Hand-over after the visit to a maker of laser hardening systems, who sells through dealers to mould and tool shops. He needs a floor-standing six-axis robot arm with a laser hardening head, 300 a year. Dealers install and repair it with hand tools.

**What it must do**
- Carry 12 kg at the tool flange, head included, at 1.57 m from the waist axis to the wrist's centre.
- Weigh under 200 kg with its head, the limit of the dealers' hoists.
- Sweep 300° at the waist. Between tracks, reach 130°/s on the three main axes and 200°/s on the wrist axes.
- Lay a line of 20 by 2 mm, with 140 mm or more free between head and work. Return to a point within ±0.2 mm.
- Survive a full-speed overrun of waist, shoulder or elbow without damage to a main part.
- Keep out dust and oil mist; the head also meets smoke and spatter. The optics' protective glass must change without disturbing the optics.
- Keep its position for six months without power, and get its zero back after a repair.

**What it must fit**
- Four M16 floor anchors on a 300 mm square.
- Tool flange to ISO 9409-1-50-4-M6, since some users fit their own tools.
- The buyer's separate cabinets, which feed 220 V servo motors of up to 2 kW per axis.
- A 600 µm fibre at 915 nm with 0.22 rad half-angle and a QBH plug; water at 4 bar, air at 6 bar, dry purge gas.

**Money and shop**
Arm and head should cost no more than 9,000 euros to make, without cabinets, laser and chiller. We are a machine-building shop: our boring head stops at 100 mm, our largest tap is M36, and there is no budget for steel dies.

**Design reasoning**

**What the shoulder has to hold**

I number the axes J1 (waist) to J6 (flange). The shoulder axis lies 150 mm ahead of the waist axis and 450 mm above the floor. The upper arm is 700 mm long; the forearm's axis runs 105 mm above the elbow axis and is 710 mm long. Stretched out, that gives 150 + 700 + √(710² + 105²) = 1,568 mm.

Each kilogram at the wrist costs the shoulder 9.81 × 1.42 = 13.9 N m. So base, turret and upper arm are ductile iron, about 2.4 times as stiff as aluminium, and the castings beyond the elbow joint are A356 aluminium. With 12 kg added to the head's own weight, I estimate 726 N m at J2 and 264 N m at J3, both still to be tested.

The cabinet allows 2 kW. A 7.6 N m motor through 121:1 at 85 % gives 782 N m. A ratio of 100 would give 646 N m, too little; 160 would turn the arm at only 112°/s. At 121 and 3,000 rpm it makes 148°/s. J3 has the same ratio and a 1 kW motor: 3.2 × 121 × 0.85 = 329 N m.

A spring balancer would allow a smaller shoulder motor, but it adds pivots, a spring and money, and on my estimate 782 N m does without it. An upper arm held on both sides of the shoulder would be stiffer, but it needs a second bearing in line with the first. I bolt a one-sided arm straight to the reducer, whose angular bearings carry it, and put the motor on the other side.

**Getting leads and fibre past the axes**

J1's motor lifts no weight, but every motor lead must pass the axis. A motor on the axis would block the way, so it stands 105 mm to the side. Its 30-tooth pinion drives a 110-tooth centre gear on a hollow reducer of 32.54:1, 119:1 in all and 150°/s. The reducer limits the rated torque to 490 N m.

Twelve leads rise through 39 mm acetal bushes. A loose turn in the base leaves 0.95 m free to twist: 165° / 0.95 m = 174° a metre, against the cables' 180°. The leads for J3 to J6 then climb the upper arm in a 42 mm conduit to a fitting on the elbow, whose M36 thread is our largest tap. The base's M50 gland sits in a plain hole with a nut. Leads for J5 and J6 go on through hollow J4 and lie in a coil in the forearm.

Fibre and hoses can't follow. Their conduit is 35 mm thick, and J4's tube has a 28 mm bore with four leads in it. They stay outside, from a loop on the floor, through two clips on the upper arm and one on the forearm. The tightest bend is 120 mm, which strains the core by 0.3 / 120 = 0.25 %. The fibre must be ordered for that radius.

**A wrist without motors**

A J6 motor on the wrist would make J5 swing another 1.3 kg, and its leads would cross J5. I place the J5 and J6 motors in the forearm, 200 and 282.5 mm behind the wrist, with toothed belts under one cover. J6's drive passes through hollow J5 and turns the corner by a 1:1 mitre pair. Its motor therefore also turns with J5, which the controller must correct.

All three wrist axes have strain-wave units with crossed roller bearings. With 12 kg in the middle of the head body, 204 mm off the J6 axis, J6 holds 12 × 9.81 × 0.204 = 24 N m and is rated for 29. The same mass lies 254 mm from the wrist's centre, so it asks J4 and J5 for at most 30 N m, against 66 and 63. Speeds are 240, 225 and 360°/s for J4, J5 and J6.

**The head beside the flange**

Fibre plug, socket, barrel and lens block stand 140 mm above the mirror body. In line with the flange, all that would lengthen the wrist's lever. An offset plate and an upright put the exit beam 225 mm off the J6 axis instead, and the fibre comes down beside the wrist.

The f 80 collimator makes a beam of 2 × 80 × 0.22 = 35 mm. Two water-cooled copper mirrors lead it to an f 250 line lens. The line is 0.6 × 250 / 80 = 1.9 mm across and 20 mm long, 165 mm under the spatter shield. An f 200 lens would leave about 115 mm, which is too little.

The protective window rides in a drawer below the line lens. Two screws free it from behind, and the lens stays where it is. Below it, a 48 by 0.15 mm air slit and a copper shield keep spatter off.

**Castings for a shop without dies**

At 300 a year and without steel dies, the links, wrist body and two forearm covers are sand castings, with 1.5° draft and cores for the hollow parts. Welded links would need no patterns, but they cost fitting and stress relief on every arm. Brackets and head blocks are milled from 6061, the connector box is laser-cut, folded and welded steel, and gaskets are laser-cut.

The reducer seats of J1 to J4 are 176, 160, 124 and 115 mm, and the upper arm's two are 140 and 110 mm, all beyond our boring head. They are milled round with a last light pass and gauged one by one. The seats for J5 and J6, 86 and 56 mm, can be bored. On J2 and J3 the motor's pilot bore goes right through, so that it can be finished in line with the reducer's seat.

J1, J2 and J3 have polyurethane sleeves on pins of soft C45, 20 mm thick on J1 and J2 and 14 mm on J3. I estimate 380 J for a full-speed overrun of J1. The sleeve takes part of it and the pin bends for the rest, before a casting yields. A press fit would take more than a dealer's hand tools, so each pin slides into its hole, and an M4 set screw from the side holds it by a flat. The fitter loosens that screw, draws the bent pin by an M6 thread in its head and slides a new one in.

**Putting it together and keeping its zero**

Dowels are pressed in on the bench. Turret and J1 reducer go on the base, then J2, the upper arm, and the elbow with its J3 and J4 drives. The forearm is built aside, with wrist and belts, and bolted on; flange, head and connector box follow. The belt motors slide on slotted plates to tension their belts.

Each axis takes a 4 mm pin or blade across its joint at zero, so a fitter needs no instrument. Two 2.4 Ah cells back up the encoders: 4.8 Ah / 0.6 mA = 8,000 h, eleven months. Each has its own diode and they sit on a small cover of their own, so one at a time can be changed with the main panel shut.

**Against the brief**

- Reach: met, 1.57 m. Payload of 12 kg: not shown yet. J2 has only 8 % in hand over my estimate with 12 kg on top of the head. The brief counts the head within the 12 kg, which asks less. Before release J2's holding torque for that load must be summed from weighed parts, cables included; if that exceeds 782 N m, the arm must get lighter or take the balancer after all.
- Mass: the budget is 167 kg with the head; my sum over the pieces comes nearer 181 kg. Both are under 200 kg; to be weighed.
- Waist sweep: met, 330°.
- Speed: met, 148°/s at the slowest main axis and 225°/s at the slowest wrist axis. The 2 kW motors are rated at 2,500 rpm, so J1 and J2 hold such speeds only for short moves.
- Line and free distance: 20 by 1.9 mm and, under the lowest screw heads, 160 mm by calculation; the line is to be tested.
- Repeatability: to be tested. Play between pinion and centre gear alone can cost 0.12 mm at full reach when J1 reverses. The reducers' lost motion comes on top, and I have to add it up before release.
- Overrun: to be tested; a hard one costs a pin, whose set screw hand tools can undo. The overrun test must also show that a bent one still comes out.
- Dust, mist and spatter: to be tested.
- Position without power: met on calculation, eleven months. Zero after a repair: gauge points on all six axes; to be tested.
- Protective glass: met, by the drawer.
- Installation and repair with hand tools: open. Stop pins and motors come off with keys, but some bearings, seals and dowels are pressed in; we must settle which of these dealers get as ready-built units.
- Floor: met, four 18 mm holes on a 300 mm square. Flange: met, four M6 on a 50 mm circle. Supplies: met, 220 V motors of 2 kW at most, 6 mm hoses for water and purge gas, 8 mm for air. Fibre: plug and beam fit, but only a fibre made for 120 mm bends will do. Whether his laser can be had with one is a question that the buyer must answer before release.
- Cost: not costed, so the 9,000 euros stay open until drives, castings and optics are priced, which must happen before release. Sand castings, no balancer, one motor type for J1 and J2 and another for J4 and J5 serve it.

The outside fibre is the main compromise. With it fitted, J4 keeps to ±120° and J6 to −105° and +120°, and the controller must tie J5 to J6 so that the head clears the forearm. J4 to J6 have no hard stops. The six large seats cost gauging time on every arm.

design.py (build123d, millimetres) builds the pieces and their assembly, and ends with product, the parts list, where each made piece names the folder of its shop programs. Its other words: bodies: what moves as one, the first standing still; joins: how the copies of a body hold; joints: a tree, each at 0 in the pose drawn; couples: gears, screws, belts and cables; cables: drawn only; order: each copy with the way it comes from, and how far; show: about six seconds of the product at work; stands: false if it is held, hung or bolted down; mounted: what a wall, door or bench holds; yearly: how many are made in a year; spec: the ratings, loads, sizes and flows of such a product; drives: what moves each axis; tools: tool points with their payload. Part 1 of 5:

FILE: design.py
"""Six-axis industrial arm, 12 kg at 1.57 m, with a laser hardening head on an offset bracket."""
import math
from collections import namedtuple
from functools import cache
from types import SimpleNamespace

from build123d import *


# ---------------------------------------------------------------- frames and patterns
Bolts = namedtuple("Bolts", "frame points d length head face")  # heads bear at z = head of the frame, the thread starts at z = face
Dowels = namedtuple("Dowels", "frame points d length")  # the joint lies at z = 0 of the frame; they are pressed into the piece below it
Sizes = type("Sizes", (SimpleNamespace,), {"__hash__": object.__hash__})
CENTRE = [(0, 0)]
WORLD = Location()
FLIP = Rot(180, 0, 0)
ALONG_X = Location(Plane.YZ)  # points are (y, z), heights are x


def frame(origin, x, z):
    return Location(Plane(origin, x_dir=x, z_dir=z))


def polar(r, angle):
    return r * math.cos(math.radians(angle)), r * math.sin(math.radians(angle))


def circle(pcd, count, start=0.0):
    return [polar(pcd / 2, start + 360 * k / count) for k in range(count)]


def corners(x, y):
    return [(x, y), (-x, y), (-x, -y), (x, -y)]


def forward(r, angle):
    """(y, z) at an angle from upright toward the front."""
    return polar(r, 90 + angle)


# ---------------------------------------------------------------- skeleton
SHOULDER_Y, SHOULDER_Z = -150, 450
UPPER_ARM, ELBOW_OFFSET, FOREARM, FLANGE = 700, 105, 710, 105
J3_POSE, J5_POSE, J6_POSE = 45, 50, -8
ARM = Pos(0, SHOULDER_Y, SHOULDER_Z)
ELBOW = ARM * Pos(0, 0, UPPER_ARM) * Rot(J3_POSE, 0, 0)
FORK = ELBOW * Pos(0, -FOREARM, ELBOW_OFFSET)
WRIST = FORK * Rot(J5_POSE - 90, 0, 0)
HEAD = WRIST * Rot(0, 0, J6_POSE)

# ---------------------------------------------------------------- shop practice
DRAFT = 1.5
LEAD_IN = 0.5
FIT = 0.04  # mean play of an h7 spigot in an H7 seat; it comes off the spigot
PRESS, FLOAT = 0.02, 0.5  # a support bearing sits tight on an m5 seat; its outer ring floats in an H7 bore, so far off the shoulder
DIAMOND_PLAY, DIAMOND_LAND = 0.02, 0.3  # a diamond pin's head is f7, and bears on two lands of this share of its diameter: it sets the angle and leaves the distance free
RUN = 0.5  # gap between the fixed and the turning parts of a bought unit
PITCH = {3: 0.5, 4: 0.7, 5: 0.8, 6: 1.0, 8: 1.25, 10: 1.5, 12: 1.75}
CLEARANCE = {3: 3.4, 4: 4.5, 5: 5.5, 6: 6.6, 8: 9, 10: 11, 12: 13.5, 16: 18}
COUNTERBORE = {3: 6.5, 4: 8, 5: 9.5, 6: 11, 8: 14, 10: 17}
SCREW_HEAD = {3: (5.5, 2.5), 4: (7, 3), 5: (8.5, 4), 6: (10, 5), 8: (13, 6), 10: (16, 8), 12: (18, 10)}  # ISO 4762: head, key
CORD, GROOVE_W, GROOVE_H = 2, 2.7, 1.55  # O-rings and their face grooves
PLUG_D, PLUG_PITCH, PLUG_L = 10, 1.0, 8  # DIN 906 M10 x 1 grease plugs
WASHER, LOCK_WASHER = (9, 4.3, 0.8), (10, 5.3, 1)  # ISO 7089 M4, DIN 6798 A M5
GAUGE, GAUGE_DEPTH = 4, 2.5  # at its zero, each axis takes a pin or blade of this size across its joint
LARGE_LEAD, SMALL_LEAD, SIGNAL_LEAD = 11, 8.5, 6  # screened torsion cables, rated for 180 degrees a metre each way: 4 x 1.5 and 4 x 0.75 mm2 with a brake pair, and three encoder pairs
CLIP_W, CLIP_T, CLIP_LINER, CLIP_LEGS = 15, 1, 1.8, 2.2  # rubber-lined P-clips, with legs so long that a straight driver passes the loop
CONDUIT_CLIP, LEAD_CLIP, WRIST_CLIP = Sizes(d=35, screw=27, wrap=308), Sizes(d=22, screw=20.5, wrap=299), Sizes(d=18, screw=18.5, wrap=294)
RUBBER_T, RUBBER_GAP, RUBBER_EYE = 1, 0.8, 11  # the elbow cover's flat gasket: free, squeezed, and round each screw
# Each hard stop is a polyurethane sleeve on a soft steel pin, which bends before a casting yields and is then replaced. Stretched, loaded and with its motor, an overrun at full speed brings
# 380 J on J1 and 360 J on J2: the sleeve takes a third, and at 38 kN the pin bends, by 7 mm, for the rest. J3 brings 75 J: its sleeve takes half, and at 14 kN its pin bends by 3 mm.
STOP_PIN = Sizes(d=20, depth=30, head=(28, 2.5), sleeve=44, length=33)
J3_PIN = Sizes(d=14, depth=19, head=(20, 2.5), sleeve=38, length=30)
SLEEVE_PLAY = 0.2  # a sleeve slips over its pin, whose head keeps it
PIN_HOLD = Sizes(depth=8, flat=0.5, length=6)  # an M4 set screw, square to the blow, holds each pin by a flat so far down its hole
PIN_DRAW = (6, 12)  # the thread in a pin's head, by which it is drawn


def clip_screw(at, clip):
    return Bolts(at, [(clip.screw, 0)], 6, 10, CLIP_LEGS, 0)


def clip_rise(clip):
    return clip.d / 2 + CLIP_LINER + CLIP_T


# ---------------------------------------------------------------- bought drives
# Servo motors: z = 0 is the flange's face, the shaft points up, the sockets look along -x.
MOTOR_110 = Sizes(side=110, body=188, cap=78, length=250, flange=12, chamfer=28.5, pilot=95, pilot_h=5, pcd=130, screw=8, shaft=19, shaft_l=55, key=(6, 2.5, 36), end=6, plug=28, stand=(42, 78), sockets=(-168, -222))
MOTOR_80 = Sizes(side=80, body=145, cap=70, length=175, flange=10, chamfer=24.5, pilot=70, pilot_h=3, pcd=90, screw=6, shaft=19, shaft_l=35, key=(6, 2.5, 22), end=6, plug=20, stand=(12, 12), sockets=(-128, -160))
MOTOR_60 = Sizes(side=60, body=104, cap=56, length=130, flange=7, chamfer=17.5, pilot=50, pilot_h=3, pcd=70, screw=5, shaft=14, shaft_l=30, key=(5, 2, 20), end=0, plug=18, stand=(14, 14), sockets=(-88, -88), aside=(-11, 11))  # angled sockets side by side, their mouths to the rear
MOTOR_60_SHORT = Sizes(**{**vars(MOTOR_60), "body": 84, "length": 110, "sockets": (-98, -98)})
J1_GEAR = Sizes(od=218, flange=18, pcd=200, count=8, screw=10, body=176, depth=23, case=176, top=43, out=164, face=45, hollow=52, shaft=64, ring=180, face_ring=150)
J2_GEAR = Sizes(od=204, flange=25, pcd=184, count=16, screw=8, body=160, depth=24, case=168, top=52, out=140, face=58, hollow=0, shaft=36, ring=163, face_ring=66)
J3_GEAR = Sizes(od=160, flange=18, pcd=143, count=16, screw=6, body=124, depth=20, case=130, top=38, out=110, face=44, hollow=0, shaft=32, ring=127, face_ring=60)
J4_GEAR = Sizes(od=147, flange=11, pcd=132, count=12, screw=5, body=115, depth=32.5, case=115, top=20.5, out=97, face=25, hollow=36, shaft=44, ring=0, face_ring=0, end=54, end_z=-39.5)
J5_GEAR = Sizes(od=110, flange=10, pcd=98, count=8, screw=4, body=86, top=25, out=70, face=28, hollow=27, shaft=32, end=40, end_z=-14)
J6_GEAR = Sizes(od=79, flange=8, pcd=71, count=8, screw=4, body=56, depth=22, case=63, top=24, out=54, face=25, hollow=0, shaft=14, ring=59, face_ring=0)
RATIO = Sizes(j1=32.54, j2=121, j3=121, j4=50, j5=80, j6=80)

# ---------------------------------------------------------------- base
FOOT, FOOT_T, FOOT_R, ANCHOR = 350, 22, 25, 150
BASE_TOP, DECK, DECK_UNDER, DECK_BORE, BASE_WELL = 240, 205, 187, 80, 221
BASE_SKIN = [(0, 10), (152, 10), (152, FOOT_T), (142, FOOT_T, 8), (120, 193), (118, 196)]
BASE_ROOM = [(0, -1), (133, -1), (131, FOOT_T), (109, DECK_UNDER, 12), (0, DECK_UNDER)]
RIB, RIB_ANGLES, RIB_T = [(110, 15), (188, 15), (188, 25), (124, 114), (110, 114)], (30, 150, 210, 240, 300, 330), 13
THROAT_W, THROAT_Y, THROAT_TOP, THROAT_WALL, THROAT_WINDOW, HARNESS_Z = 182, 155, 180, 12, (96, 72), 78
BOX_W, BOX_H, BOX_D, BOX_T, BOX_Z, BOX_BEND, BOX_WINDOW = 172, 152, 77, 2, 102, 2, (142, 112)
BOX_SEAM = 0.3  # the four corners are welded shut and dressed; the beads are not drawn
GASKET_T, GASKET_GAP, GASKET_W, POST_L = 2, 1.4, 6, 75  # the foam gaskets, free and squeezed
BOX = frame((0, THROAT_Y + BOX_D, BOX_Z), (1, 0, 0), (0, -1, 0))  # z = 0 is the back of the box
PANEL, PANEL_W, PANEL_H, PANEL_CORNER = BOX * Pos(0, 0, -GASKET_GAP - BOX_T), 164, 144, 22  # its corners leave the box's own screws free
BOX_POINTS = corners(76, 66)
BOX_POSTS = Bolts(BOX * FLIP, BOX_POINTS, 5, 8, -BOX_D, -BOX_D)
BOX_SCREWS = Bolts(BOX * FLIP, BOX_POINTS, 5, 12, LOCK_WASHER[2], -BOX_T)
PANEL_SCREWS = Bolts(BOX * FLIP, [(x, y) for x in (-58, 0, 58) for y in (-64, 64)], 4, 10, GASKET_GAP + BOX_T, 0)
PLATE_W, PLATE_H, PLATE_T = 62, 38, 1
RATING_PLATE = frame((-BOX_W / 2, 194, 145), (0, -1, 0), (-1, 0, 0))
INLET, INLET_CUT, INLET_DEPTH = PANEL * Pos(0, -30, 0) * FLIP, (112, 36), 16  # size 24B bulkhead housing
INLET_SCREWS, CLINCH = Bolts(INLET, corners(65, 16), 4, 8, 4, -BOX_T), (5.4, 0.9, 7.9, 2)  # shank and body of the self-clinching nuts
SIGNAL, SIGNAL_THREAD, SIGNAL_D, SIGNAL_L = PANEL * Pos(-38, 30, 0) * FLIP, (32, 1.5), 35, 40  # the encoders' round connector points to the rear, below all that J1 turns
BREATHER, BREATHER_D, BREATHER_L = BOX * frame((-48, BOX_H / 2, 32), (1, 0, 0), (0, 1, 0)), 35, 40  # keeps the sealed box dry; it has the connector's thread
# The cells ride on a cover of their own in the box's right side, and come out with it on their leads
HATCH, HATCH_W, HATCH_H, HATCH_WINDOW, HATCH_R = BOX * frame((BOX_W / 2 + GASKET_GAP + BOX_T, 12, 40), (0, 0, 1), (-1, 0, 0)), 66, 104, (44, 80), 4
HATCH_SCREWS = Bolts(HATCH * Pos(0, 0, GASKET_GAP + BOX_T) * FLIP, corners(27.5, 46), 4, 10, GASKET_GAP + BOX_T, 0)
GRIP, GRIP_W, GRIP_H, GRIP_T = frame((0, THROAT_Y, HARNESS_Z), (1, 0, 0), (0, 1, 0)), 124, 88, 2  # shuts the box off from the base and takes the harness's pull and twist
GRIP_SCREWS = Bolts(GRIP, corners(55, 30), 5, 10, GRIP_T, 0)
GRIP_GLAND, GRIP_THREAD, GRIP_L, GLAND_NECK = GRIP * FLIP, (50, 1.5), 30, 10
# The leads (diameter, place) in the base's gland: power and encoder of J1, then of J2, and so on
RISER_LEADS = [(d, polar(r, turn)) for turn in (90, 270) for d, r in ((LARGE_LEAD, 6), (SIGNAL_LEAD, 15.5))]
RISER_LEADS += [(d, polar(r, turn + side * a)) for turn in (90, 270) for side in (1, -1) for d, r, a in ((SMALL_LEAD, 12.5, 65), (SIGNAL_LEAD, 15.5, 27))]
EARTH = frame((74, THROAT_Y, BOX_Z), (0, 0, -1), (0, 1, 0))
EARTH_SCREW = Bolts(EARTH, CENTRE, 5, 10, 2, 0)
PANEL_EARTH, STUD_L, LUG_L = PANEL * Pos(-52, -3, BOX_T), 10, 21.8
BOARD_RISE, RETAINER_RISE, CELL_PAD, PAD_SQUEEZE = 8, 16, (34, 46, 3), 1
BOARD, BOARD_W, BOARD_H, BOARD_T = PANEL * Pos(32, 28, BOARD_RISE), 58, 44, 1.6
BOARD_SCREWS = Bolts(BOARD, corners(25, 18), 3, 6, BOARD_T, 0)
CELL_D, CELL_L, CELL_PITCH, CELL_SLOT = 14.5, 50.5, 18, 11
RETAINER, RETAINER_W, RETAINER_H, RETAINER_T = HATCH * Pos(0, 0, RETAINER_RISE), 40, 74, 2
RETAINER_SCREWS = Bolts(RETAINER, [(0, -32), (0, 32)], 3, 6, RETAINER_T, 0)
STANDOFF_D = 4.2
STOP_POST, STOP_BOSS = Pos(0, 142, DECK) * Rot(0, 0, 90), (64, 98, 163)  # x points outward, to the pin's set screw
FOOT_DOWEL, FOOT_DOWELS = 10, [(ANCHOR, -118), (-ANCHOR, 118)]
DRAIN_R, DRAIN_D, DRAIN_RING, J1_DRAIN = 66, 8, 11, frame((116, 0, (DECK + DECK_UNDER) / 2), (0, 1, 0), (1, 0, 0))  # J1's old grease leaves below the reducer
J1_ZERO = Rot(0, 0, 20)  # gauge slots in the collar and in the turret's rim

# ---------------------------------------------------------------- J1 and turret
DRUM_R, DRUM_Z, DRUM_TOP, J1_SEAT, DRUM_WELL = 127, 242, 315, DECK + J1_GEAR.face, 220
J1_UNIT = Pos(0, 0, J1_SEAT) * FLIP
MODULE, GEAR_TEETH, PINION_TEETH, BACKLASH = 1.5, 110, 30, 0.1
J1_ANGLE, J1_PAD, PAD_SIDE = -8, 332, 118
J1_AT = polar(MODULE * (GEAR_TEETH + PINION_TEETH) / 2, J1_ANGLE)
PAD_PLAN = [(-60, -37), (23, -37), (64, -81), (175, -81), (175, DRUM_R), (-60, DRUM_R)]  # milled as far as the shoulder lets the spindle come
J1_MOTOR = Pos(*J1_AT, J1_PAD) * Rot(0, 180, 0)
J1_ROTOR = J1_MOTOR * Rot(0, 0, 180 / PINION_TEETH - J1_ANGLE)
GEAR, GEAR_W, GEAR_HUB, GEAR_HUB_L, GEAR_PILOT, GEAR_BORE = Pos(0, 0, 278) * Rot(0, 0, J1_ANGLE), 14, 60, 26, 92, 53
GEAR_SCREWS = Bolts(GEAR, circle(78, 6), 5, 12, 8, 3)
PINION_L, PINION_W, PINION_HUB = 41, 17, 32
PINION = J1_ROTOR * Pos(0, 0, MOTOR_110.shaft_l + 0.5) * FLIP
PINION_SCREW = Bolts(J1_ROTOR, CENTRE, 6, 16, MOTOR_110.shaft_l + 2.1, MOTOR_110.shaft_l)
GEAR_BEARING, GEAR_BEARING_Z, GEAR_SHOULDER = (60, 78, 10), 294, 68  # 6812
J1_SEAL, TUBE_WAY = (50, 68, 8), 58
J1_TUBE, J1_TUBE_BORE, J1_TUBE_L, J1_TUBE_FLANGE, J1_SPIGOT = Pos(0, 0, DECK - 4), 44, 135, (76, 4), 4
J1_TUBE_RING = 53
GUIDE_BORE, GUIDE_L, GUIDE_LIP = 39, 18, (52, 6)  # a bell-mouthed bush at each end keeps the harness off the steel tube
GUIDE_FINGERS = Sizes(count=8, length=15, bore=41, gap=4)  # its shank is slit, and stands back from the harness
GUIDE_BARB, GUIDE_GROOVE = Sizes(d=44.8, nose=43.4, lead=2, land=0.8), Sizes(d=45.2, w=3)  # the fingers snap into a groove in the tube
GUIDES = [J1_TUBE * Pos(0, 0, -J1_TUBE_FLANGE[1]) * FLIP, J1_TUBE * Pos(0, 0, J1_TUBE_L)]
J1_TUBE_SCREWS = Bolts(J1_TUBE * FLIP, circle(64, 4, 45), 4, 12, J1_TUBE_FLANGE[1], 0)
J1_OUT_SCREWS = Bolts(J1_UNIT, circle(124, 9, 20), 10, 35, J1_GEAR.face + 16, J1_GEAR.face)
J1_DOWEL = Dowels(Pos(0, 0, DECK), [polar(62, 160)], 8, 20)
J1_CASE_SCREWS = Bolts(J1_UNIT, circle(J1_GEAR.pcd, J1_GEAR.count, 22.5 - J1_ANGLE), 10, 35, J1_GEAR.flange, 0)
DRUM_ROOM = [(0, 276), (116, 276, 6), (116, 300, 6), (50, 300, 3), (48, GEAR_BEARING_Z), (0, GEAR_BEARING_Z)]
DRUM_FRONT = -104  # the room ends here, so that the wall under the neck is twice as thick
PINION_ROOM, PINION_BULGE, PINION_FLOOR = 60, 82, 258
LUG_Y, LUG_Z, LUG_X, LUG_D, EYE_BOLT = (-50, 85), 256, 156, 22, (12, 22)
LUG_ROOT_X, LUG_ROOTS, LUG_ROOT_H, LUG_BAR_X = 58, ((-106, -24), (66, 111)), 27, 134
GAUGE_LUG, GAUGE_PIN, GAUGE_SCREW = (-58, -44, 22, 132), (0, 110), (0, 123)  # x from, x to, width, height; the J2 gauge's pin goes on into the upper arm
J2_SEAT, J2_PAD, SHOULDER_R, J2_PAD_SIDE, J2_BOSS_R = -60, 82, 102, 113, 13
SHOULDER_SKIN = [(SHOULDER_R + 1.6, 0), (SHOULDER_R + 1.3, 12, 26), (62, 50), (0, 50)]
SHOULDER_ROOM = [(0, -34), (91, -34, 6), (91, 2, 20), (45, 46), (0, 46)]
NECK, NECK_X = [(-220, 400), (-220, 316, 6), (-150, 303, 25), (-108, 270), (-42, 305), (-42, J1_PAD + 6), (-66, J1_PAD + 12, 18), (-66, 400)], (-56, 12)  # coved to the drum, fore and aft: about 80 MPa at J2's peak torque
NECK_RIB, NECK_RIB_T = [(-120, 264), (-131, 266), (-139, 292, 30), (-175, 310), (-120, 310)], 12
NECK_ROOM, NECK_ROOM_X = [(-204, 410), (-204, 330, 10), (-130, 317, 10), (-90, 322, 10), (-100, 410)], (-33, -1)
J2_STOP = Sizes(r=133, angle=151.5, size=(34, 30, 54), x=-110, root=-76, bush=126, rear=242.5, front=-9.5)  # its flanks stand square to the buffers' path
J2_STOP_FOOT = Sizes(r=131, angle=156, size=(38, 44, 60), x=-55, slope=(36, 31, 13))  # past the buffers it flares to this, toward the rear, and slopes into the neck
STOP_Y, STOP_Z, STOP_W, STOP_H, STOP_T, TONGUE = -131, 254, 72, 22, 16, (24, 36, 35)
J1_STOP = frame((0, STOP_Y, STOP_Z), (1, 0, 0), (0, -1, 0))
STOP_SCREWS = Bolts(J1_STOP, [(-24, 0), (24, 0)], 10, 20, 6, 0)
STOP_DOWEL = Dowels(J1_STOP, CENTRE, 12, 24)  # captive in two blind holes, it takes the blow in shear
J2_UNIT = ARM * frame((J2_SEAT, 0, 0), (0, 0, 1), (-1, 0, 0))
J2_MOTOR = ARM * frame((J2_PAD, 0, 0), (0, -1, 0), (-1, 0, 0))
J2_CASE_SCREWS = Bolts(J2_UNIT, circle(J2_GEAR.pcd, J2_GEAR.count), 8, 40, J2_GEAR.flange, 0)
TURRET_CLAMP_X, TURRET_CLAMP_Y, TURRET_CLAMP_OFF = -6, 76, 61  # high enough for the harness to arch over from the tube
TURRET_CLAMP_TURN, CLAMP_PAD_END = 25, 105  # the clamp points into the conduit's loop
TURRET_CLIP_R = SHOULDER_R + 1.8
TURRET_CLIP = frame((0, SHOULDER_Y + TURRET_CLIP_R, SHOULDER_Z), (-1, 0, 0), (0, 1, 0)) * Rot(0, DRAFT, 0) * Pos(6, 0, 0)  # grips the J1 and J2 leads above the tube
TURRET_CLIP_SCREW = clip_screw(TURRET_CLIP, LEAD_CLIP)
TURRET_PLUGS = [Pos(-72, 62, 311), Pos(60, 88, 311), frame((22, SHOULDER_Y, SHOULDER_Z + 86), (1, 0, 0), (0, 0, 1))]
PLUG_SEAT = 16

# ---------------------------------------------------------------- upper arm (x as in the world, z from the shoulder)
ARM_HUB, ARM_TIP, ARM_WAIST = 83, 66, ((62, 230), (51, 440), (52, 590))
ARM_PARTING, ARM_EDGE, ARM_OUT, ARM_CHAMFER, ARM_WALL = -148, -191, -210, 20, 7
J2_FACE, J3_FACE, J2_INNER, J3_INNER, ARM_PILOT = -150, -165, -114, -130, 4
ARM_RAMPS = [(J3_FACE, 800), (J3_FACE, 705, 40), (ARM_OUT, 590), (ARM_OUT, 125), (J2_FACE, 0, 40), (J2_FACE, -170)]
ARM_BELLY = [(-117, -170), (-117, 88, 60), (-146, 220, 400), (-147, 520, 400), (-133, 628, 60), (-133, 800)]
ARM_ROOM = [(ARM_OUT + ARM_WALL, 132, 8), (ARM_OUT + ARM_WALL, 584, 8), (-160, 618, 6), (-143, 618, 4), (-155, 520, 300), (-154, 220, 300), (-128, 96, 5), (-160, 96, 8)]
ARM_WINDOWS, ARM_WINDOW = (250, 370, 490), (70, 40)  # core holes on the inner side
J2_GREASE_WAY, J3_GREASE_WAY, GREASE_WAY_H = 64, 54, 2  # leads from the plug to the reducer's bore
J2_SCOOP, J3_SCOOP, J2_RECESS, J3_RECESS, RECESS_H = (79, 120), (62, 108), 134, 102, 7
J3_STOP = Sizes(r=106, angle=35, size=(36, 56, 56), x=-122, bush=112, lug=140)
J3_BACK_STOP = Sizes(r=103, angle=244, size=(30, 44, 44))  # meets the same buffer at the upper end, and carries the gauge slot of J3
ARM_EYE = (0, UPPER_ARM - 58), 6, 12  # a tapped hole in the hub's rim: place, thread, depth
J3_SEAT, J3_PAD = -90, -18
J3_UNIT = ARM * Pos(0, 0, UPPER_ARM) * frame((J3_SEAT, 0, 0), (0, 0, 1), (-1, 0, 0))
J2_CLUSTERS = [polar(r, third + a) for third in (0, 120, 240) for r, a in ((56, -17), (56, 0), (56, 17), (41, -12), (41, 12))]
J3_CLUSTERS = [polar(41, third + a) for third in (0, 120, 240) for a in (-23, 0, 23)]
J2_OUT_SCREWS = Bolts(J2_UNIT, J2_CLUSTERS, 8, 30, J2_GEAR.face + 16.5, J2_GEAR.face)
J3_OUT_SCREWS = Bolts(J3_UNIT, J3_CLUSTERS, 8, 30, J3_GEAR.face + 15.5, J3_GEAR.face)
ARM_PLUGS = [ARM * frame((J2_FACE + RECESS_H, *forward(26, 135)), (0, 0, 1), (-1, 0, 0)), ARM * Pos(0, 0, UPPER_ARM) * frame((J3_FACE + RECESS_H, *forward(21, 0)), (0, 0, 1), (-1, 0, 0))]
# The buffers' lugs: axis, inner face, radius at which the lug leaves the hub, radius and angle of the pin, and its sizes
LUGS = [*((0, J2_INNER, 74, J2_STOP.bush, angle, STOP_PIN) for angle in (J2_STOP.rear, J2_STOP.front)), (UPPER_ARM, J3_INNER, 56, J3_STOP.bush, J3_STOP.lug, J3_PIN)]
BUFFERS = [ARM * Pos(0, 0, z) * ALONG_X * Pos(*forward(r, angle), inner) * Rot(0, 0, 90 + angle) for z, inner, _, r, angle, _ in LUGS]
STOPS = [STOP_POST, *BUFFERS]
PIN_HOLDS = [at * frame((pin.d / 2 - PIN_HOLD.flat + 5, 0, -PIN_HOLD.depth), (0, 1, 0), (1, 0, 0)) for at, pin in zip(STOPS, (STOP_PIN, *(row[-1] for row in LUGS)))]
CONDUIT, CLAMP_X, CLAMP_Z, CLAMP_W, CLAMP_H, CLAMP_OFF, CLAMP_RING, CLAMP_EAR, CLAMP_GAP = 42, -213, (145, 568), 70, 28, 36, 54, 9, 0.5
CLAMPS = [*(ARM * frame((CLAMP_X, 0, z), (0, -1, 0), (-1, 0, 0)) for z in CLAMP_Z), Pos(TURRET_CLAMP_X, TURRET_CLAMP_Y, J1_PAD) * Rot(0, 0, TURRET_CLAMP_TURN)]
CLAMP_OFFS = (CLAMP_OFF, CLAMP_OFF, TURRET_CLAMP_OFF)
CLAMP_SCREWS = [Bolts(at, [(-28, 0), (28, 0)], 5, off + CLAMP_EAR + 10, off + CLAMP_EAR, 0) for at, off in zip(CLAMPS, CLAMP_OFFS)]
ARM_CLIPS = [ARM * frame((-203, y, z), (-1, -1, 0), (-1, 1, 0)) * Pos(-CONDUIT_CLIP.screw, 0, 0) for y, z in ((47, 330), (41, 520))]  # the service conduit climbs the arm's rear edge
ARM_CLIP_SCREWS = [clip_screw(at, CONDUIT_CLIP) for at in ARM_CLIPS]

# ---------------------------------------------------------------- elbow (origin on J3, the forearm points to -y)
J3_CASE_SCREWS = Bolts(J3_UNIT * Rot(0, 0, -J3_POSE), circle(J3_GEAR.pcd, J3_GEAR.count), 6, 30, J3_GEAR.flange, 0)
J3_MOTOR = ELBOW * frame((J3_PAD, 0, 0), (0, 0, -1), (-1, 0, 0))
J3_BARREL, J3_POCKET, J3_WALL, J3_PAD_D = [(82.4, 0), (79, 76, 6), (0, 76)], (64, 67), -37, 112
CASE_W, CASE_SHOULDER, CASE_RIDGE, CASE_R, CASE_FRONT, CASE_BACK, CASE_WALL = 144, 227, 240, 30, -100, 78, 8
CASE_SUMP = [(-93, 95), (-93, 77), (-56, 40), (66, 30), (66, 95)]  # the room reaches down to the J3 barrel
J4_SEAT, J4_BARREL = -125, 168
J4_UNIT = ELBOW * frame((0, J4_SEAT, ELBOW_OFFSET), (0, 0, -1), (0, -1, 0))
BOSSES, BOSS_TOP, BOSS_D, BOSS_HOLE = [(x, y) for x in (-50, 50) for y in (28, -52)], 244, (40, 20), (8, 12)
GLAND, GLAND_THREAD, GLAND_BORE = ELBOW * frame((-75, 5, 180), (0, 1, 0), (-1, 0, 0)), (36, 1.5), 31  # the largest tap, where M40 is usual
J3_GLAND, J3_GLAND_THREAD, J3_GLAND_BORE = ELBOW * frame((75, 20, 135), (0, 1, 0), (1, 0, 0)), (25, 1.5), 18
ARM_LEADS = [lead for k in range(4) for lead in ((SMALL_LEAD, polar(7, -90 * k)), (SIGNAL_LEAD, polar(12, 45 - 90 * k)))]  # those of J3 to J6, in the conduit's fitting
J3_LEADS = [(SMALL_LEAD, (3.5, 0)), (SIGNAL_LEAD, (-5, 0))]
TIE_SCREW = Bolts(ELBOW * frame((-79, -100, 85), (0, 1, 0), (-1, 0, 0)), CENTRE, 6, 10, 0, 0)  # shuts a spare thread for a conduit clip
ELBOW_PLUG = ELBOW * frame((-52, 0, -79), (1, 0, 0), (0, 0, -1))
LID, LID_T, LID_LOW = ELBOW * frame((0, CASE_BACK, 0), (-1, 0, 0), (0, 1, 0)), 3, 82
LID_BEAD, LID_BOSS = 4, (14, 16)  # a bead inside the opening feeds the bosses of the cover's screws as the casting freezes
LID_SCREWS = Bolts(LID, [(s * x, z) for x, z in ((21, 88), (62, 98), (62, 146), (62, 194), (24, 228)) for s in (1, -1)], 4, 12, RUBBER_GAP + LID_T, 0)
ELBOW_CLIP, ELBOW_POST = ELBOW * frame((0, 40, 116), (0, 0, -1), (0, 1, 0)), (-8, 56, 20, 15)  # grips the J5 and J6 leads behind J4; its post's ends, width and depth

# ---------------------------------------------------------------- belt drives, HTD 5M, 9 wide
BELT_PITCH, BELT_W, BELT_BACK, BELT_LAND = 5, 9, 1.168, 0.572
BELT_TOOTH = [(0.58, 1.942), (1.069, 1.608), (1.436, 0.969), (1.8, 0)]
GROOVE_DEPTH, GROOVE_TOP, GROOVE_BOTTOM, GROOVE_R = 2.16, 3.25, 3.05, 1.48
PULLEY_TEETH, PULLEY_FACE, PULLEY_RIM, PULLEY_HUB, PULLEY_MID = 32, 11, 5, (28, 9), 15
J4_BELT = Sizes(teeth=71, driven=48, span=76.44, height=26)
J5_BELT = Sizes(teeth=112, driven=32, span=200, height=17.5)
J6_BELT = Sizes(teeth=145, driven=32, span=282.5, height=30.5)


def pitch_r(teeth):
    return teeth * BELT_PITCH / (2 * math.pi)


def belt_phases(belt):
    """The angles at which a groove of the motor's pulley and of the driven one meet a tooth of the belt."""
    slant = math.asin((pitch_r(PULLEY_TEETH) - pitch_r(belt.driven)) / belt.span)
    start, run = 90 - math.degrees(slant), belt.span * math.cos(slant) / BELT_PITCH
    return (start - 180 / PULLEY_TEETH) % (360 / PULLEY_TEETH), (start + (run - 0.5) * 360 / belt.driven) % (360 / belt.driven)


NEAR, FAR, GAP = -64, 82, 50  # the fork's two cover faces, and half of its gap
J4_PAD, MOTOR_PLATE_T, MOTOR_PLATE_D, MOTOR_PLATE_L, MOTOR_PLATE_SLOT = -61, 5, 104, 76, 4
J4_MOTOR = ELBOW * frame((0, J4_PAD + MOTOR_PLATE_T, ELBOW_OFFSET + J4_BELT.span), (0, 0, -1), (0, -1, 0))
J5_MOTOR = FORK * frame((NEAR, J5_BELT.span, 0), (0, -1, 0), (-1, 0, 0))
J6_MOTOR = FORK * frame((NEAR, J6_BELT.span, 0), (0, -1, 0), (-1, 0, 0))
J4_ROTOR, J5_ROTOR, J6_ROTOR = (at * Rot(0, 0, belt_phases(belt)[0]) for at, belt in ((J4_MOTOR, J4_BELT), (J5_MOTOR, J5_BELT), (J6_MOTOR, J6_BELT)))
MOTOR_PULLEYS = [J4_ROTOR * Pos(0, 0, J4_BELT.height - PULLEY_MID), J5_ROTOR * Pos(0, 0, J5_BELT.height + PULLEY_MID) * FLIP, J6_ROTOR * Pos(0, 0, J6_BELT.height - PULLEY_MID)]
PLATE_POINTS = corners(14, 41)
J4_PLATE_SCREWS = Bolts(J4_MOTOR * FLIP, PLATE_POINTS, 4, 12, WASHER[2], -MOTOR_PLATE_T)
J5_PLATE_SCREWS, J6_PLATE_SCREWS = (Bolts(at, PLATE_POINTS, 4, 12, MOTOR_PLATE_T + WASHER[2], 0) for at in (J5_MOTOR, J6_MOTOR))


def motor_screws(at, motor, length):
    return Bolts(at * FLIP, circle(motor.pcd, 4, 45), motor.screw, length, motor.flange, 0)


J1_MOTOR_SCREWS, J2_MOTOR_SCREWS = (motor_screws(at, MOTOR_110, 25) for at in (J1_MOTOR, J2_MOTOR))
J3_MOTOR_SCREWS = motor_screws(J3_MOTOR, MOTOR_80, 20)
J4_MOTOR_SCREWS, J5_MOTOR_SCREWS, J6_MOTOR_SCREWS = (motor_screws(at, MOTOR_60, 12) for at in (J4_MOTOR, J5_MOTOR, J6_MOTOR))
INPUT_START, INPUT_WEB = 12, 6  # an input gear begins so far from the motor's flange, and has this web under its screw
J2_INPUT_SCREW, J3_INPUT_SCREW = (Bolts(at, CENTRE, m.end, 20, m.shaft_l + INPUT_WEB, m.shaft_l) for at, m in ((J2_MOTOR, MOTOR_110), (J3_MOTOR, MOTOR_80)))

# ---------------------------------------------------------------- J4
J4_CASE_SCREWS = Bolts(J4_UNIT, circle(J4_GEAR.pcd, J4_GEAR.count, 15), 5, 20, J4_GEAR.flange, 0)
J4_INPUT = J4_UNIT * Rot(0, 0, belt_phases(J4_BELT)[1])
PULLEY_PILOT = 3
J4_PULLEY = J4_INPUT * Pos(0, 0, J4_GEAR.end_z + PULLEY_PILOT) * FLIP
J4_PULLEY_SCREWS = Bolts(J4_PULLEY, circle(45, 6), 4, 14, PULLEY_FACE + 1, PULLEY_PILOT)
RING, RING_OD, RING_ID, RING_L, RING_FLAT = J4_UNIT * Rot(0, 0, -95), 166, 150, 33, 81.5
RING_SCREWS = Bolts(RING, circle(158, 8, 22.5), 4, 40, RING_L, 0)
RING_DOWEL = Dowels(RING, [polar(78.5, 180)], 3, 8)  # clocks the ring, and with it J4's zero mark
HUB, HUB_D, HUB_L, HUB_SPIGOT, HUB_BORE, HUB_PILOT = J4_UNIT * Pos(0, 0, J4_GEAR.face), 148, 22, (90, 4), 33, 4
HUB_DOWEL = Dowels(HUB * FLIP, [polar(36, -15)], 5, 12)
J4_OUT_SCREWS = Bolts(HUB, circle(72, 12), 5, 20, 14, 0)
J4_TUBE, J4_TUBE_BORE, J4_TUBE_L, J4_TUBE_FLANGE = HUB * Pos(0, 0, HUB_L + HUB_SPIGOT[1]) * FLIP, 28, 120, (54, 3)  # it ends 16 mm past the pulley's screws
J4_TUBE_SCREWS = Bolts(J4_TUBE * FLIP, circle(44, 3), 3, 8, J4_TUBE_FLANGE[1], 0)

# ---------------------------------------------------------------- forearm (origin on J5, the elbow lies toward +y)
ROOT, ROOT_T, TUBE_D, TUBE_BORE, TUBE_END = FOREARM + J4_SEAT - J4_GEAR.face - HUB_L, 24, 110, 99, 300
ROOT_SCREWS = Bolts(HUB, circle(131, 8, 22.5), 6, 35, HUB_L + ROOT_T, HUB_L)
ROOT_DOWEL = Dowels(HUB * Pos(0, 0, HUB_L), [(65.5, 0)], 5, 12)
CHEEK_R, CROWN_R, BAY_BACK, BAY_FRONT, THROAT, BAY_WALL = 62, 72, J6_BELT.span, 205, 150, 8
NEAR_WINDOW, FAR_WINDOW, CHEEK_POCKET = (166, 330, 33, 22), (166, 331, 42, 24), (64, 140, 45, 8)  # y from, y to, half height, radius at the rear
THROAT_GUSSET = 40  # fills the two corners behind the throat, by which the near cheek is fed as the casting freezes
COVER_TOP, COVER_FLAT, COVER_WALL, CHEEK_COVER_TOP = -106, 45, 4, 97
BELT_COVER, CHEEK_COVER = FORK * Pos(-GASKET_GAP, 0, 0), FORK * Pos(GASKET_GAP, 0, 0)
COVER_GASKETS = [FORK * ALONG_X * Pos(0, 0, x) for x in (NEAR - GASKET_T, FAR)]
COVER_PAD = 8  # each cover seats on a pad round every screw, and its rim squeezes foam, which is too soft to lift the free nose round J5
COVER_GASKET_W, COVER_EYE = 5, (12.8, 8.4)  # the gasket's width, and its ring round each pad
COVER_POINTS = [(y, s * 55.5) for y in (45, 143, 241) for s in (1, -1)] + [(BAY_BACK + 55.5, 0)]
BELT_COVER_SCREWS = Bolts(FORK * frame((0, 0, 0), (0, 1, 0), (-1, 0, 0)), COVER_POINTS, 4, 25, 18 - NEAR, -NEAR)
CHEEK_COVER_SCREWS = Bolts(FORK * ALONG_X, COVER_POINTS, 4, 10, FAR + 4, FAR)
PORT, PORT_PLATE, PORT_T, PORT_HOLE = FORK * Pos(-17, 232, CROWN_R + 1), (30, 96), 2, (16, 60)
PORT_POCKET, PORT_FOAM = (26, 70, 2, 11), 3  # the plate seats on metal, and squeezes its foam gasket into this pocket
PORT_SCREWS = Bolts(PORT, [(0, -39), (0, 39)], 3, 6, PORT_T, 0)
FOREARM_CLIP, CLIP_PAD = FORK * Pos(13, 250, CROWN_R + 1) * Rot(0, 0, 15), (240, 267, 48)  # holds the service conduit ahead of its loop; y from, y to, x to
FOREARM_CLIP_SCREW = clip_screw(FOREARM_CLIP, CONDUIT_CLIP)
BAY_CLIP, BAY_SHELF = FORK * frame((60, 274, -14), (0, 0, -1), (1, 0, 0)), (-6, 52, 20, 12)  # grips the same leads ahead of J4, over the J6 motor; its shelf's ends, width and depth
WRIST_CLIPS = [ELBOW_CLIP, BAY_CLIP]
WRIST_CLIP_SCREWS = [clip_screw(at, WRIST_CLIP) for at in WRIST_CLIPS]

# ---------------------------------------------------------------- wrist
J5_UNIT = FORK * frame((NEAR, 0, 0), (0, -1, 0), (1, 0, 0))
J5_OUTPUT = WRIST * frame((NEAR, 0, 0), (0, 0, -1), (1, 0, 0))
J5_INPUT = J5_UNIT * Rot(0, 0, belt_phases(J5_BELT)[1])
J5_CASE_SCREWS = Bolts(J5_UNIT * FLIP, circle(J5_GEAR.pcd, J5_GEAR.count, 22.5), 4, 14, 5.5, 0)
J5_PULLEY, J5_PULLEY_WEB = J5_INPUT * Pos(0, 0, J5_GEAR.end_z + PULLEY_PILOT) * FLIP, 7
J5_PULLEY_SCREWS = Bolts(J5_PULLEY, circle(33.5, 6), 3, 8, J5_PULLEY_WEB, PULLEY_PILOT)
WRIST_R, WRIST_X, WRIST_WEB, WRIST_BORE, WRIST_ROOM, NECK_R, J6_SEAT = (58, 52, 43), (-47, 42), -29, 60, (84, -20, 22), 40, -64
SLEEVE, SLEEVE_D, SLEEVE_BORE, SLEEVE_L, SLEEVE_FLANGE = WRIST * frame((WRIST_WEB, 0, 0), (0, 0, -1), (1, 0, 0)), 25, 14.5, 51, (57, 4)
J5_OUT_PCD = 48
J5_OUT_SCREWS = Bolts(SLEEVE, circle(J5_OUT_PCD, 8, 22.5), 5, 20, SLEEVE_FLANGE[1], NEAR + J5_GEAR.face - WRIST_WEB)
J5_DOWELS = Dowels(SLEEVE * Pos(0, 0, J5_OUT_SCREWS.face) * FLIP, circle(J5_OUT_PCD, 2), 5, 12)  # the screws hold 210 N m by friction, and these diamond pins 260 N m in shear
SHAFT_BEARING, SHAFT_FLOAT, RING_SHOULDER = (10, 19, 5), 0.2, 12.5  # 6800
WRIST_SEAL, WRIST_SEAL_Z, SEAL_LEAD = (12, 16, 3), -5, 1.5  # keeps the wrist's grease from the belts
WRIST_PLUG = WRIST * frame((-7, -48, 10), (1, 0, 0), (0, -1, 0))  # lets air and old grease out while the trunnion's plug takes the new
WRIST_RIB = (-43, -4, -40, -32, 42)  # x from, x to, z from, z to, height
BEVEL_TEETH, BEVEL_FACE, BEVEL_BACK, BEVEL_TOE, BEVEL_BORE, SMALL_KEY = 20, 6, 25, 10.5, 10, (3, 1.2, 10)  # module as J1
SHAFT = FORK * frame((0, 0, 0), (0, -1, 0), (-1, 0, 0))  # z runs from the wrist's centre toward the belts
SHAFT_END, SHAFT_D, SHAFT_PLAY, WASHER_T = 95, WRIST_SEAL[0], 0.5, 1
J6_PULLEY, J6_PULLEY_HUB = SHAFT * Pos(0, 0, J6_BELT.height - NEAR - PULLEY_FACE / 2 - 1), (20, 8)
J6_UNIT = WRIST * Pos(0, 0, J6_SEAT) * FLIP
J6_BEVEL = WRIST * FLIP * Rot(0, 0, 180 / BEVEL_TEETH - J5_POSE % (360 / BEVEL_TEETH))
J6_PULLEY_SCREW = Bolts(SHAFT, CENTRE, 4, 8, SHAFT_END + WASHER_T, SHAFT_END - SHAFT_PLAY)
BEVEL_SCREWS = [Bolts(at * FLIP, CENTRE, 4, 8, WASHER_T - BEVEL_TOE, -BEVEL_TOE - SHAFT_PLAY) for at in (SHAFT, J6_BEVEL)]
J6_CASE_SCREWS = Bolts(J6_UNIT, circle(J6_GEAR.pcd, J6_GEAR.count, 22.5), 4, 16, J6_GEAR.flange, 0)
CHEEK_BEARING, CHEEK_BEARING_X, CHEEK_SHOULDER = (80, 100, 10), 54, 94  # 6816
TRUNNION, TRUNNION_L, TRUNNION_LIP, TRUNNION_WELL = WRIST * frame((WRIST_X[1], 0, 0), (0, 1, 0), (1, 0, 0)), 26, 85, (50, 14)
TRUNNION_SCREWS = Bolts(TRUNNION, circle(69, 6), 4, 35, TRUNNION_L, 0)
# ISO 9409-1-50-4-M6
TOOL, TOOL_D, TOOL_PCD, TOOL_RECESS, TOOL_DOWEL, TOOL_SPIGOT = HEAD * Pos(0, 0, J6_SEAT - J6_GEAR.face) * FLIP, 63, 50, (31.5, 6), 6, (28, 2)
TOOL_L = FLANGE + J6_SEAT - J6_GEAR.face
J6_OUT_SCREWS = Bolts(TOOL, circle(42, 8, 22.5), 4, 16, TOOL_L - 6, 0)
J6_DOWEL = Dowels(TOOL * FLIP, [(-21, 0)], 5, 12)
TOOL_NOSE = Sizes(r=49, root=24, tip=12, t=7)  # carries the gauge slot of J6
MARK_L, MARK_W, MARK_T, MARK_HOLES, J5_MARK_Z = 34, 16, 8, [(-12, 0), (-3, 0)], 22
MARK_FORK, MARK_GROOVE = 6, 5  # depth of the gauge slot in the free end, and place of the one across the back
MARKS = [RING * frame((RING_FLAT, 0, 28), (0, 0, 1), (1, 0, 0)), FORK * Pos(60, J5_MARK_Z - MARK_GROOVE, CHEEK_R + 3) * Rot(0, 0, 180),
         WRIST * frame((12, -WRIST_R[1] - 2, J5_MARK_Z), (0, 0, -1), (0, -1, 0)), WRIST * frame((0, -NECK_R - 5, -57), (0, 0, -1), (0, -1, 0))]
J4_ZERO = MARKS[0] * Pos((MARK_L - MARK_FORK) / 2, 0, HUB_D / 2 - RING_FLAT)  # the hub's hole for the gauge pin, under the mark's slot
MARK_SCREWS = [Bolts(at, MARK_HOLES, 3, 8, 4, 0) for at in MARKS]
MARK_DOWELS = [Dowels(at * Pos(-7.5, 0, 0), [(0, -5), (0, 5)], 3, 8) for at in MARKS]  # a mark goes back within 0.03 mm

# ---------------------------------------------------------------- bracket and head (origin at the wrist's centre)
BRACKET_X, BRACKET_W, BRACKET_T, BRACKET_SPIGOT = (-48, 216), 70, 14, 4
TOOL_SCREWS = Bolts(TOOL, circle(TOOL_PCD, 4, 45), 6, 16, TOOL_L + 7, TOOL_L)
UPRIGHT_X, UPRIGHT_T, UPRIGHT_LOW, UPRIGHT_SPARE = 84, 12, -198, [(112, -191), (132, -191)]

UPRIGHT_SCREWS = Bolts(HEAD * frame((0, -BRACKET_W / 2, -FLANGE - BRACKET_T / 2), (1, 0, 0), (0, -1, 0)), [(x, 0) for x in (132, 166, 200)], 6, 16, 5, 0)
UPRIGHT_DOWELS = Dowels(UPRIGHT_SCREWS.frame, [(112, 0), (184, 0)], 5, 12)
BODY_X, BODY_Y, BODY_Z = (120, 246), (-135, -BRACKET_W / 2 - UPRIGHT_T), (-192, -108)
BEAM_Y, MIRROR_D, MIRROR_L, BEAM_D, MIRROR_POCKET = -97, 50, 43, 44, (20, 14)
MIRROR_TIP = 20  # so far a mirror runs past its own beam's axis; it stays as far from the other's, 2.5 mm outside the beam
GAS_Y, GAS_D, GAS_L = 37, 6, 52  # the purge gas goes through the mirror chamber by a gallery from each end
BEAM_Z, FIBRE_X, EXIT_X = sum(BODY_Z) / 2, BODY_X[0] + MIRROR_L, BODY_X[1] - MIRROR_L
BODY_SCREWS = Bolts(HEAD * frame((166, BODY_Y[1], -153), (1, 0, 0), (0, 1, 0)), corners(34, 24), 6, 20, UPRIGHT_T, 0)
BODY_DOWELS = Dowels(BODY_SCREWS.frame, [(-22, -24), (22, 24)], 5, 12)
MIRRORS = [HEAD * frame((x, BEAM_Y, BEAM_Z), (0, 1, 0), (way, 0, 0)) for x, way in zip(BODY_X, (-1, 1))]
COOLER_T, COOLER_H, COOLER_SEAM, PORTS = 14, 82, 14, [(-7.5, 0), (7.5, 0), (GAS_Y, 0)]
MIRROR_RING, GAS_RING, WEEP_RING = 24, 8, 46  # water that passes the mirror's seal runs off to the front by the weep groove
CHAMBER_RING, CHAMBER_RING_Z, CHAMBER_LEAD = 46.5, -8, 1  # a ring round each mirror shuts the chamber off from that groove
GAS_PLUGS = [at * frame((BODY_Y[1] - BEAM_Y - 1, 0, -GAS_L), (0, 0, 1), (1, 0, 0)) for at in MIRRORS]  # shut the galleries' cross holes
MIRROR_DOWELS = [Dowels(at * FLIP, [polar(19, 0), polar(19, 170)], 3, 8) for at in MIRRORS]  # a mirror fits its cooler one way only
COOLER_DOWELS = [Dowels(at * FLIP, [(44, 15)], 3, 8) for at in MIRRORS]  # with the mirror's bore, this sets its roll within 0.1 degree
MIRROR_SCREWS = [Bolts(at, circle(38, 4, 45), 4, 16, 9, 0) for at in MIRRORS]
COOLER_SCREWS = [Bolts(at * Pos(6, 0, 0), corners(36, 33), 4, 16, 9, 0) for at in MIRRORS]
TOP, TOP_W, TOP_H, TOP_STEP, TOP_STEP_H = HEAD * Pos(FIBRE_X, BEAM_Y, BODY_Z[1]), 76, 20, (72, 44), 8
TOP_SCREWS = Bolts(TOP, corners(29, 29), 4, 25, 18, 0)
TOP_DOWELS = Dowels(TOP, [(0, -31), (0, 31)], 3, 8)
TOP_THREAD, TOP_THREADS = (6, 9), [frame((0, -TOP_W / 2, 14), (1, 0, 0), (0, -1, 0)), frame((-TOP_W / 2, 10, 14), (0, 1, 0), (-1, 0, 0))]  # M6, for a pyrometer or a hose clip
# The 0.6 mm fibre's cone of 0.22 rad becomes a beam of 35 mm behind the f 80 collimator; the f 250 line lens makes it 20 x 1.9 mm, 165 mm under the shield.
LENS_D, LENS_Z, LINE_LENS_Z, FIBRE_TIP = 50, 12, 3.75, 30
LENS_FLAT, LENS_FLAT_H = 23, 2  # a flat on the line lens and in its seat lays the line along the bracket
COLLIMATOR, LINE_LENS = (36.1, 12), (113, 4.8)  # radius and thickness
BARREL, BARREL_D, BARREL_L, BARREL_FLANGE, BARREL_SPIGOT, BARREL_FLAT = TOP * Pos(0, 0, TOP_H + TOP_STEP_H), 52, 45, (66, 4), 10, 25
BARREL_SCREWS = Bolts(BARREL, circle(59, 4, 22.5), 3, 10, BARREL_FLANGE[1], 0)
SOCKET_THREAD, SOCKET_D, SOCKET_L = (30, 1.5), 50, 45  # QBH bayonet socket
FIBRE_PLUG, FIBRE_PLUG_L, NIPPLES = BARREL * Pos(0, 0, BARREL_L + SOCKET_L) * Rot(0, 0, 50), 22, [(-11.5, 0), (11.5, 0)]  # the nipples of its water jacket
PURGE_OUT, VENT = BARREL * frame((0, BARREL_FLAT, 26), (-1, 0, 0), (0, 1, 0)), MIRRORS[1] * Pos(GAS_Y, 0, COOLER_T)
PURGE, SENSOR = BARREL * frame((-BARREL_FLAT, 0, 20), (0, 0, 1), (-1, 0, 0)), BARREL * frame((0, -BARREL_FLAT, 18), (0, 0, 1), (0, -1, 0))
EXIT, EXIT_W, EXIT_BACK, WINDOW_BLOCK_H, NOSE_H = HEAD * Pos(EXIT_X, BEAM_Y, BODY_Z[0]) * FLIP, 76, -49, 24, 38  # z runs down the beam, +y is the front
NOSE_SCREWS = Bolts(EXIT, corners(33, 22), 4, 40, 33, 0)
EXIT_DOWELS = Dowels(EXIT, [(0, -31), (0, 31)], 3, 8)
DRAWER_W, DRAWER_T, DRAWER_BACK, DRAWER_FRONT, DRAWER_PLAY, WINDOW_T = 56, 12, -31, (18, 6), 0.1, 2
DRAWER_LEAD = 0.8  # lets the window's ring slide in
WINDOW_RING, WINDOW_Z, KEEPER_T = 48, 5, 4  # the window goes in from below, and a sprung ring keeps it
DRAWER = EXIT * Pos(0, 0, WINDOW_BLOCK_H - DRAWER_T)
DRAWER_SCREWS = Bolts(DRAWER * frame((0, DRAWER_BACK + DRAWER_PLAY, DRAWER_T / 2), (1, 0, 0), (0, -1, 0)), [(-18, 0), (18, 0)], 3, 25, DRAWER_BACK + DRAWER_PLAY - EXIT_BACK, 0)  # from behind
KNOBS, KNOB_D, KNOB_L = Bolts(EXIT * frame((0, EXIT_W / 2 + DRAWER_FRONT[1], 16), (1, 0, 0), (0, 1, 0)), [(-21, 0), (21, 0)], 3, 5, 0, 0), 7, 13
KNIFE, KNIFE_W, KNIFE_Y, KNIFE_H, LIP_T = EXIT * Pos(-34, 0, WINDOW_BLOCK_H + NOSE_H), 22, (-44, 34), 14, 8
# Between the knife and its lip a slit, centred on the beam and wider than the nose's bore, blows a curtain; its 7 mm2 are fed through 25 mm2
SLIT_W, SLIT_H, PLENUM_X, PLENUM_FLOOR = 48, 0.15, (-2, 6), 2
KNIFE_SCREWS = Bolts(KNIFE, [(4, -30), (4, 30)], 4, 30, KNIFE_H + LIP_T, 0)
KNIFE_PORT = KNIFE * frame((-KNIFE_W / 2, 16, KNIFE_H / 2), (0, -1, 0), (-1, 0, 0))
SHIELD_POST_L, SHIELD_W, SHIELD_L, SHIELD_T, SHIELD_SLOT = 20, 44, 74, 1.5, (34, 30)
SHIELD = EXIT * Pos(0, 0, WINDOW_BLOCK_H + NOSE_H + SHIELD_POST_L)
SHIELD_POSTS = Bolts(SHIELD, [(12, 31), (12, -31)], 4, 6, -SHIELD_POST_L, -SHIELD_POST_L)
SHIELD_SCREWS = Bolts(SHIELD, SHIELD_POSTS.points, 4, 8, SHIELD_T, 0)
FITTING = Sizes(thread=5, length=4, hexagon=8, body=12, axis=13, reach=21, tube=6, bore=2.5)  # push-in elbow M5
AIR_FITTING = Sizes(thread=9.73, pitch=0.907, length=6, hexagon=13, body=15, axis=15, reach=23.5, tube=8, bore=5.6)  # push-in elbow G1/8
FITTINGS = [at * Pos(*p, COOLER_T) * Rot(0, 0, turn) for at, turn, ports in zip(MIRRORS, (-90, 90), (PORTS, PORTS[:2])) for p in ports] + [PURGE_OUT, PURGE]


# ================================================================ features
def broken(points):
    """A corner (x, y, -c) becomes the two ends of a chamfer."""
    out = []
    for k, p in enumerate(points):
        if len(p) > 2 and p[2] < 0:
            for q in (points[k - 1], points[(k + 1) % len(points)]):
                share = -p[2] / math.dist(p[:2], q[:2])
                out.append((p[0] + (q[0] - p[0]) * share, p[1] + (q[1] - p[1]) * share))
        else:
            out.append(p)
    return out


def outline(points, plane=Plane.XY):
    """A closed sketch; a third number rounds that corner, a negative one chamfers it."""
    points = broken(points)
    if sum(a[0] * b[1] - a[1] * b[0] for a, b in zip(points, points[1:] + points[:1])) < 0:
        points = points[::-1]
    with BuildSketch(plane) as shape:
        Polygon(*[p[:2] for p in points], align=None)
        for p in points:
            if len(p) > 2:
                fillet(shape.vertices().sort_by_distance((*p[:2], 0))[0], p[2])
    return shape.sketch


def oblong(x0, x1, y0, y1, r=0):
    return [(x, y, r) if r else (x, y) for x, y in ((x0, y0), (x1, y0), (x1, y1), (x0, y1))]


def turned(profile, at=WORLD):
    """A solid of revolution from (radius, height) points."""
    with BuildPart() as solid:
        revolve(outline(profile, Plane.XZ), Axis.Z)
    return at * solid.part


def prism(points, z0, z1, at=WORLD, taper=0):
    """An outline drawn at z0 of a frame and extruded to z1, narrowing by taper."""
    plane = Plane(at).offset(z0)
    with BuildPart() as solid:
        if z1 < z0:
            plane, points = Plane(plane.location * FLIP), [(p[0], -p[1], *p[2:]) for p in points]
        extrude(outline(points, plane), amount=abs(z1 - z0), taper=taper)
    return solid.part


def drafted(points, x0, x1):
    """A (y, z) outline that leaves the parting x = 0 with draft to both sides."""
    return prism(points, 0, x0, ALONG_X, DRAFT) + prism(points, 0, x1, ALONG_X, DRAFT)


def rods(at, d, z0, z1, points=CENTRE, mode=Mode.ADD):
    with Locations(*[at * Pos(*p, (z0 + z1) / 2) for p in points]):
        Cylinder(d / 2, abs(z1 - z0), mode=mode)


def holes(at, d, z0, z1, points=CENTRE):
    rods(at, d, z0, z1, points, Mode.SUBTRACT)


def cut(*solids):
    add(list(solids), mode=Mode.SUBTRACT)


def blend(r, *solids):
    """Adds ribs, lugs or bosses, with the patternmaker's fillet where they meet the wall."""
    add(list(solids))
    fillet(edges(Select.NEW), r)


def seat(at, d, floor, mouth, lead=LEAD_IN):
    """A bore with a lead-in at its mouth."""
    way = math.copysign(lead, mouth - floor)
    cut(turned([(0, floor), (d / 2, floor), (d / 2, mouth - way), (d / 2 + lead, mouth), (0, mouth)], at))


def groove(at, ring, z, way):
    """The face groove of an O-ring, sunk from z that way."""
    r = (ring + CORD) / 2
    cut(turned(oblong(r - GROOVE_W / 2, r + GROOVE_W / 2, z, z + way * GROOVE_H), at))


def local(at, piece):
    return piece.inverse() * at


def tip(bolts):
    """The floor of the tapped holes."""
    return bolts.head - bolts.length - math.ceil(2.5 * PITCH[bolts.d] + 0.5)


def tapped(bolts, piece=WORLD, floor=None):
    holes(local(bolts.frame, piece), bolts.d, tip(bolts) if floor is None else floor, bolts.face, bolts.points)


def cleared(bolts, piece=WORLD, sunk=0):
    """Clearance holes, with counterbores of that height over the heads' seats."""
    holes(local(bolts.frame, piece), CLEARANCE[bolts.d], bolts.face, bolts.head, bolts.points)
    if sunk:
        holes(local(bolts.frame, piece), COUNTERBORE[bolts.d], bolts.head, bolts.head + sunk, bolts.points)


def doweled(pins, piece=WORLD, z0=None, z1=None):
    """Reamed holes, a millimetre deeper than the dowels reach."""
    deep = pins.length / 2 + 1
    holes(local(pins.frame, piece), pins.d, z0 or -deep, z1 or deep, pins.points)


def gauge_slot(at, r0, r1, z0, z1):
    cut(prism(oblong(r0, r1, -GAUGE / 2, GAUGE / 2, 1.6), z0, z1, at))


def plug_hole(at, piece, depth, spot=0):
    holes(local(at, piece), PLUG_D, -depth, 0)
    if spot:
        holes(local(at, piece), PLUG_SEAT, 0, spot)


def keyway_top(bore, key):
    return bore / 2 + key[1] + 0.3


def keyway(bore, key, z0, z1):
    cut(prism(oblong(0, keyway_top(bore, key), -key[0] / 2, key[0] / 2), z0, z1))


def stop_section(stop, more=2):
    """A block that a joint's buffers meet; its size is its depth, and its width inside and outside."""
    deep, *wide = stop.size
    return [(*tuple(Vector(stop.r + a * (deep / 2 + more), b * (wide[a > 0] / 2 + more)).rotate(Axis.Z, stop.angle + 90))[:2], 5) for a, b in corners(1, 1)]


def stadium(profile, y0, y1):
    """A (radius, x) profile carried round the two ends y0 and y1 and straight between them."""
    with BuildPart() as solid:
        for y, way in ((y0, -1), (y1, 1)):
            revolve(outline(profile, Plane((0, y, 0), x_dir=(0, 0, 1), z_dir=(0, 1, 0))), Axis((0, y, 0), (-way, 0, 0)), 180)
        extrude(outline(profile, Plane((0, y0, 0), x_dir=(0, 0, 1), z_dir=(0, 1, 0))), amount=y1 - y0, dir=(0, 1, 0))
        extrude(outline(profile, Plane((0, y0, 0), x_dir=(0, 0, -1), z_dir=(0, -1, 0))), amount=y1 - y0, dir=(0, 1, 0))
    return solid.part


def flank(teeth, r, backlash=BACKLASH):
    """Half the angle that an involute tooth takes at radius r."""
    pitch, pressure = MODULE * teeth / 2, math.radians(20)
    involute = lambda a: math.tan(a) - a
    return (math.pi * MODULE / 2 - backlash) / (2 * pitch) + involute(pressure) - involute(math.acos(min(1, pitch * math.cos(pressure) / r)))


def spur(teeth, inside):
    """The toothed rim of a gear, from that radius outward."""
    pitch, edges = MODULE * teeth / 2, []
    root, foot, top = pitch - 1.25 * MODULE, pitch - 0.9 * MODULE, pitch + MODULE
    side = [(root, flank(teeth, foot) + 0.3 / root), *((r, flank(teeth, r)) for r in (foot, pitch, top))]
    for k in range(teeth):
        a, b, c = ([polar(r, 360 * j / teeth + s * math.degrees(half)) for r, half in side] for j, s in ((k, -1), (k, 1), (k + 1, -1)))
        edges += [Edge.make_three_point_arc(*a[1:]), Edge.make_three_point_arc(*b[:0:-1])]
        edges += [Edge.make_line(p, q) for p, q in ((a[0], a[1]), (a[3], b[3]), (b[1], b[0]), (b[0], c[0]))]
    return Face(Wire(edges), [Wire.make_circle(inside)])


def tip_r(teeth):
    return pitch_r(teeth) - BELT_LAND


def belt_grooves(teeth, z0, z1):
    notch = outline([(0.3, GROOVE_TOP / 2), (-GROOVE_DEPTH, GROOVE_BOTTOM / 2, GROOVE_R), (-GROOVE_DEPTH, -GROOVE_BOTTOM / 2, GROOVE_R), (0.3, -GROOVE_TOP / 2)])
    with BuildSketch(Plane.XY.offset(z0)) as grooves:
        with PolarLocations(tip_r(teeth), teeth):
            add(notch)
    extrude(grooves.sketch, amount=z1 - z0, dir=(0, 0, 1), mode=Mode.SUBTRACT)
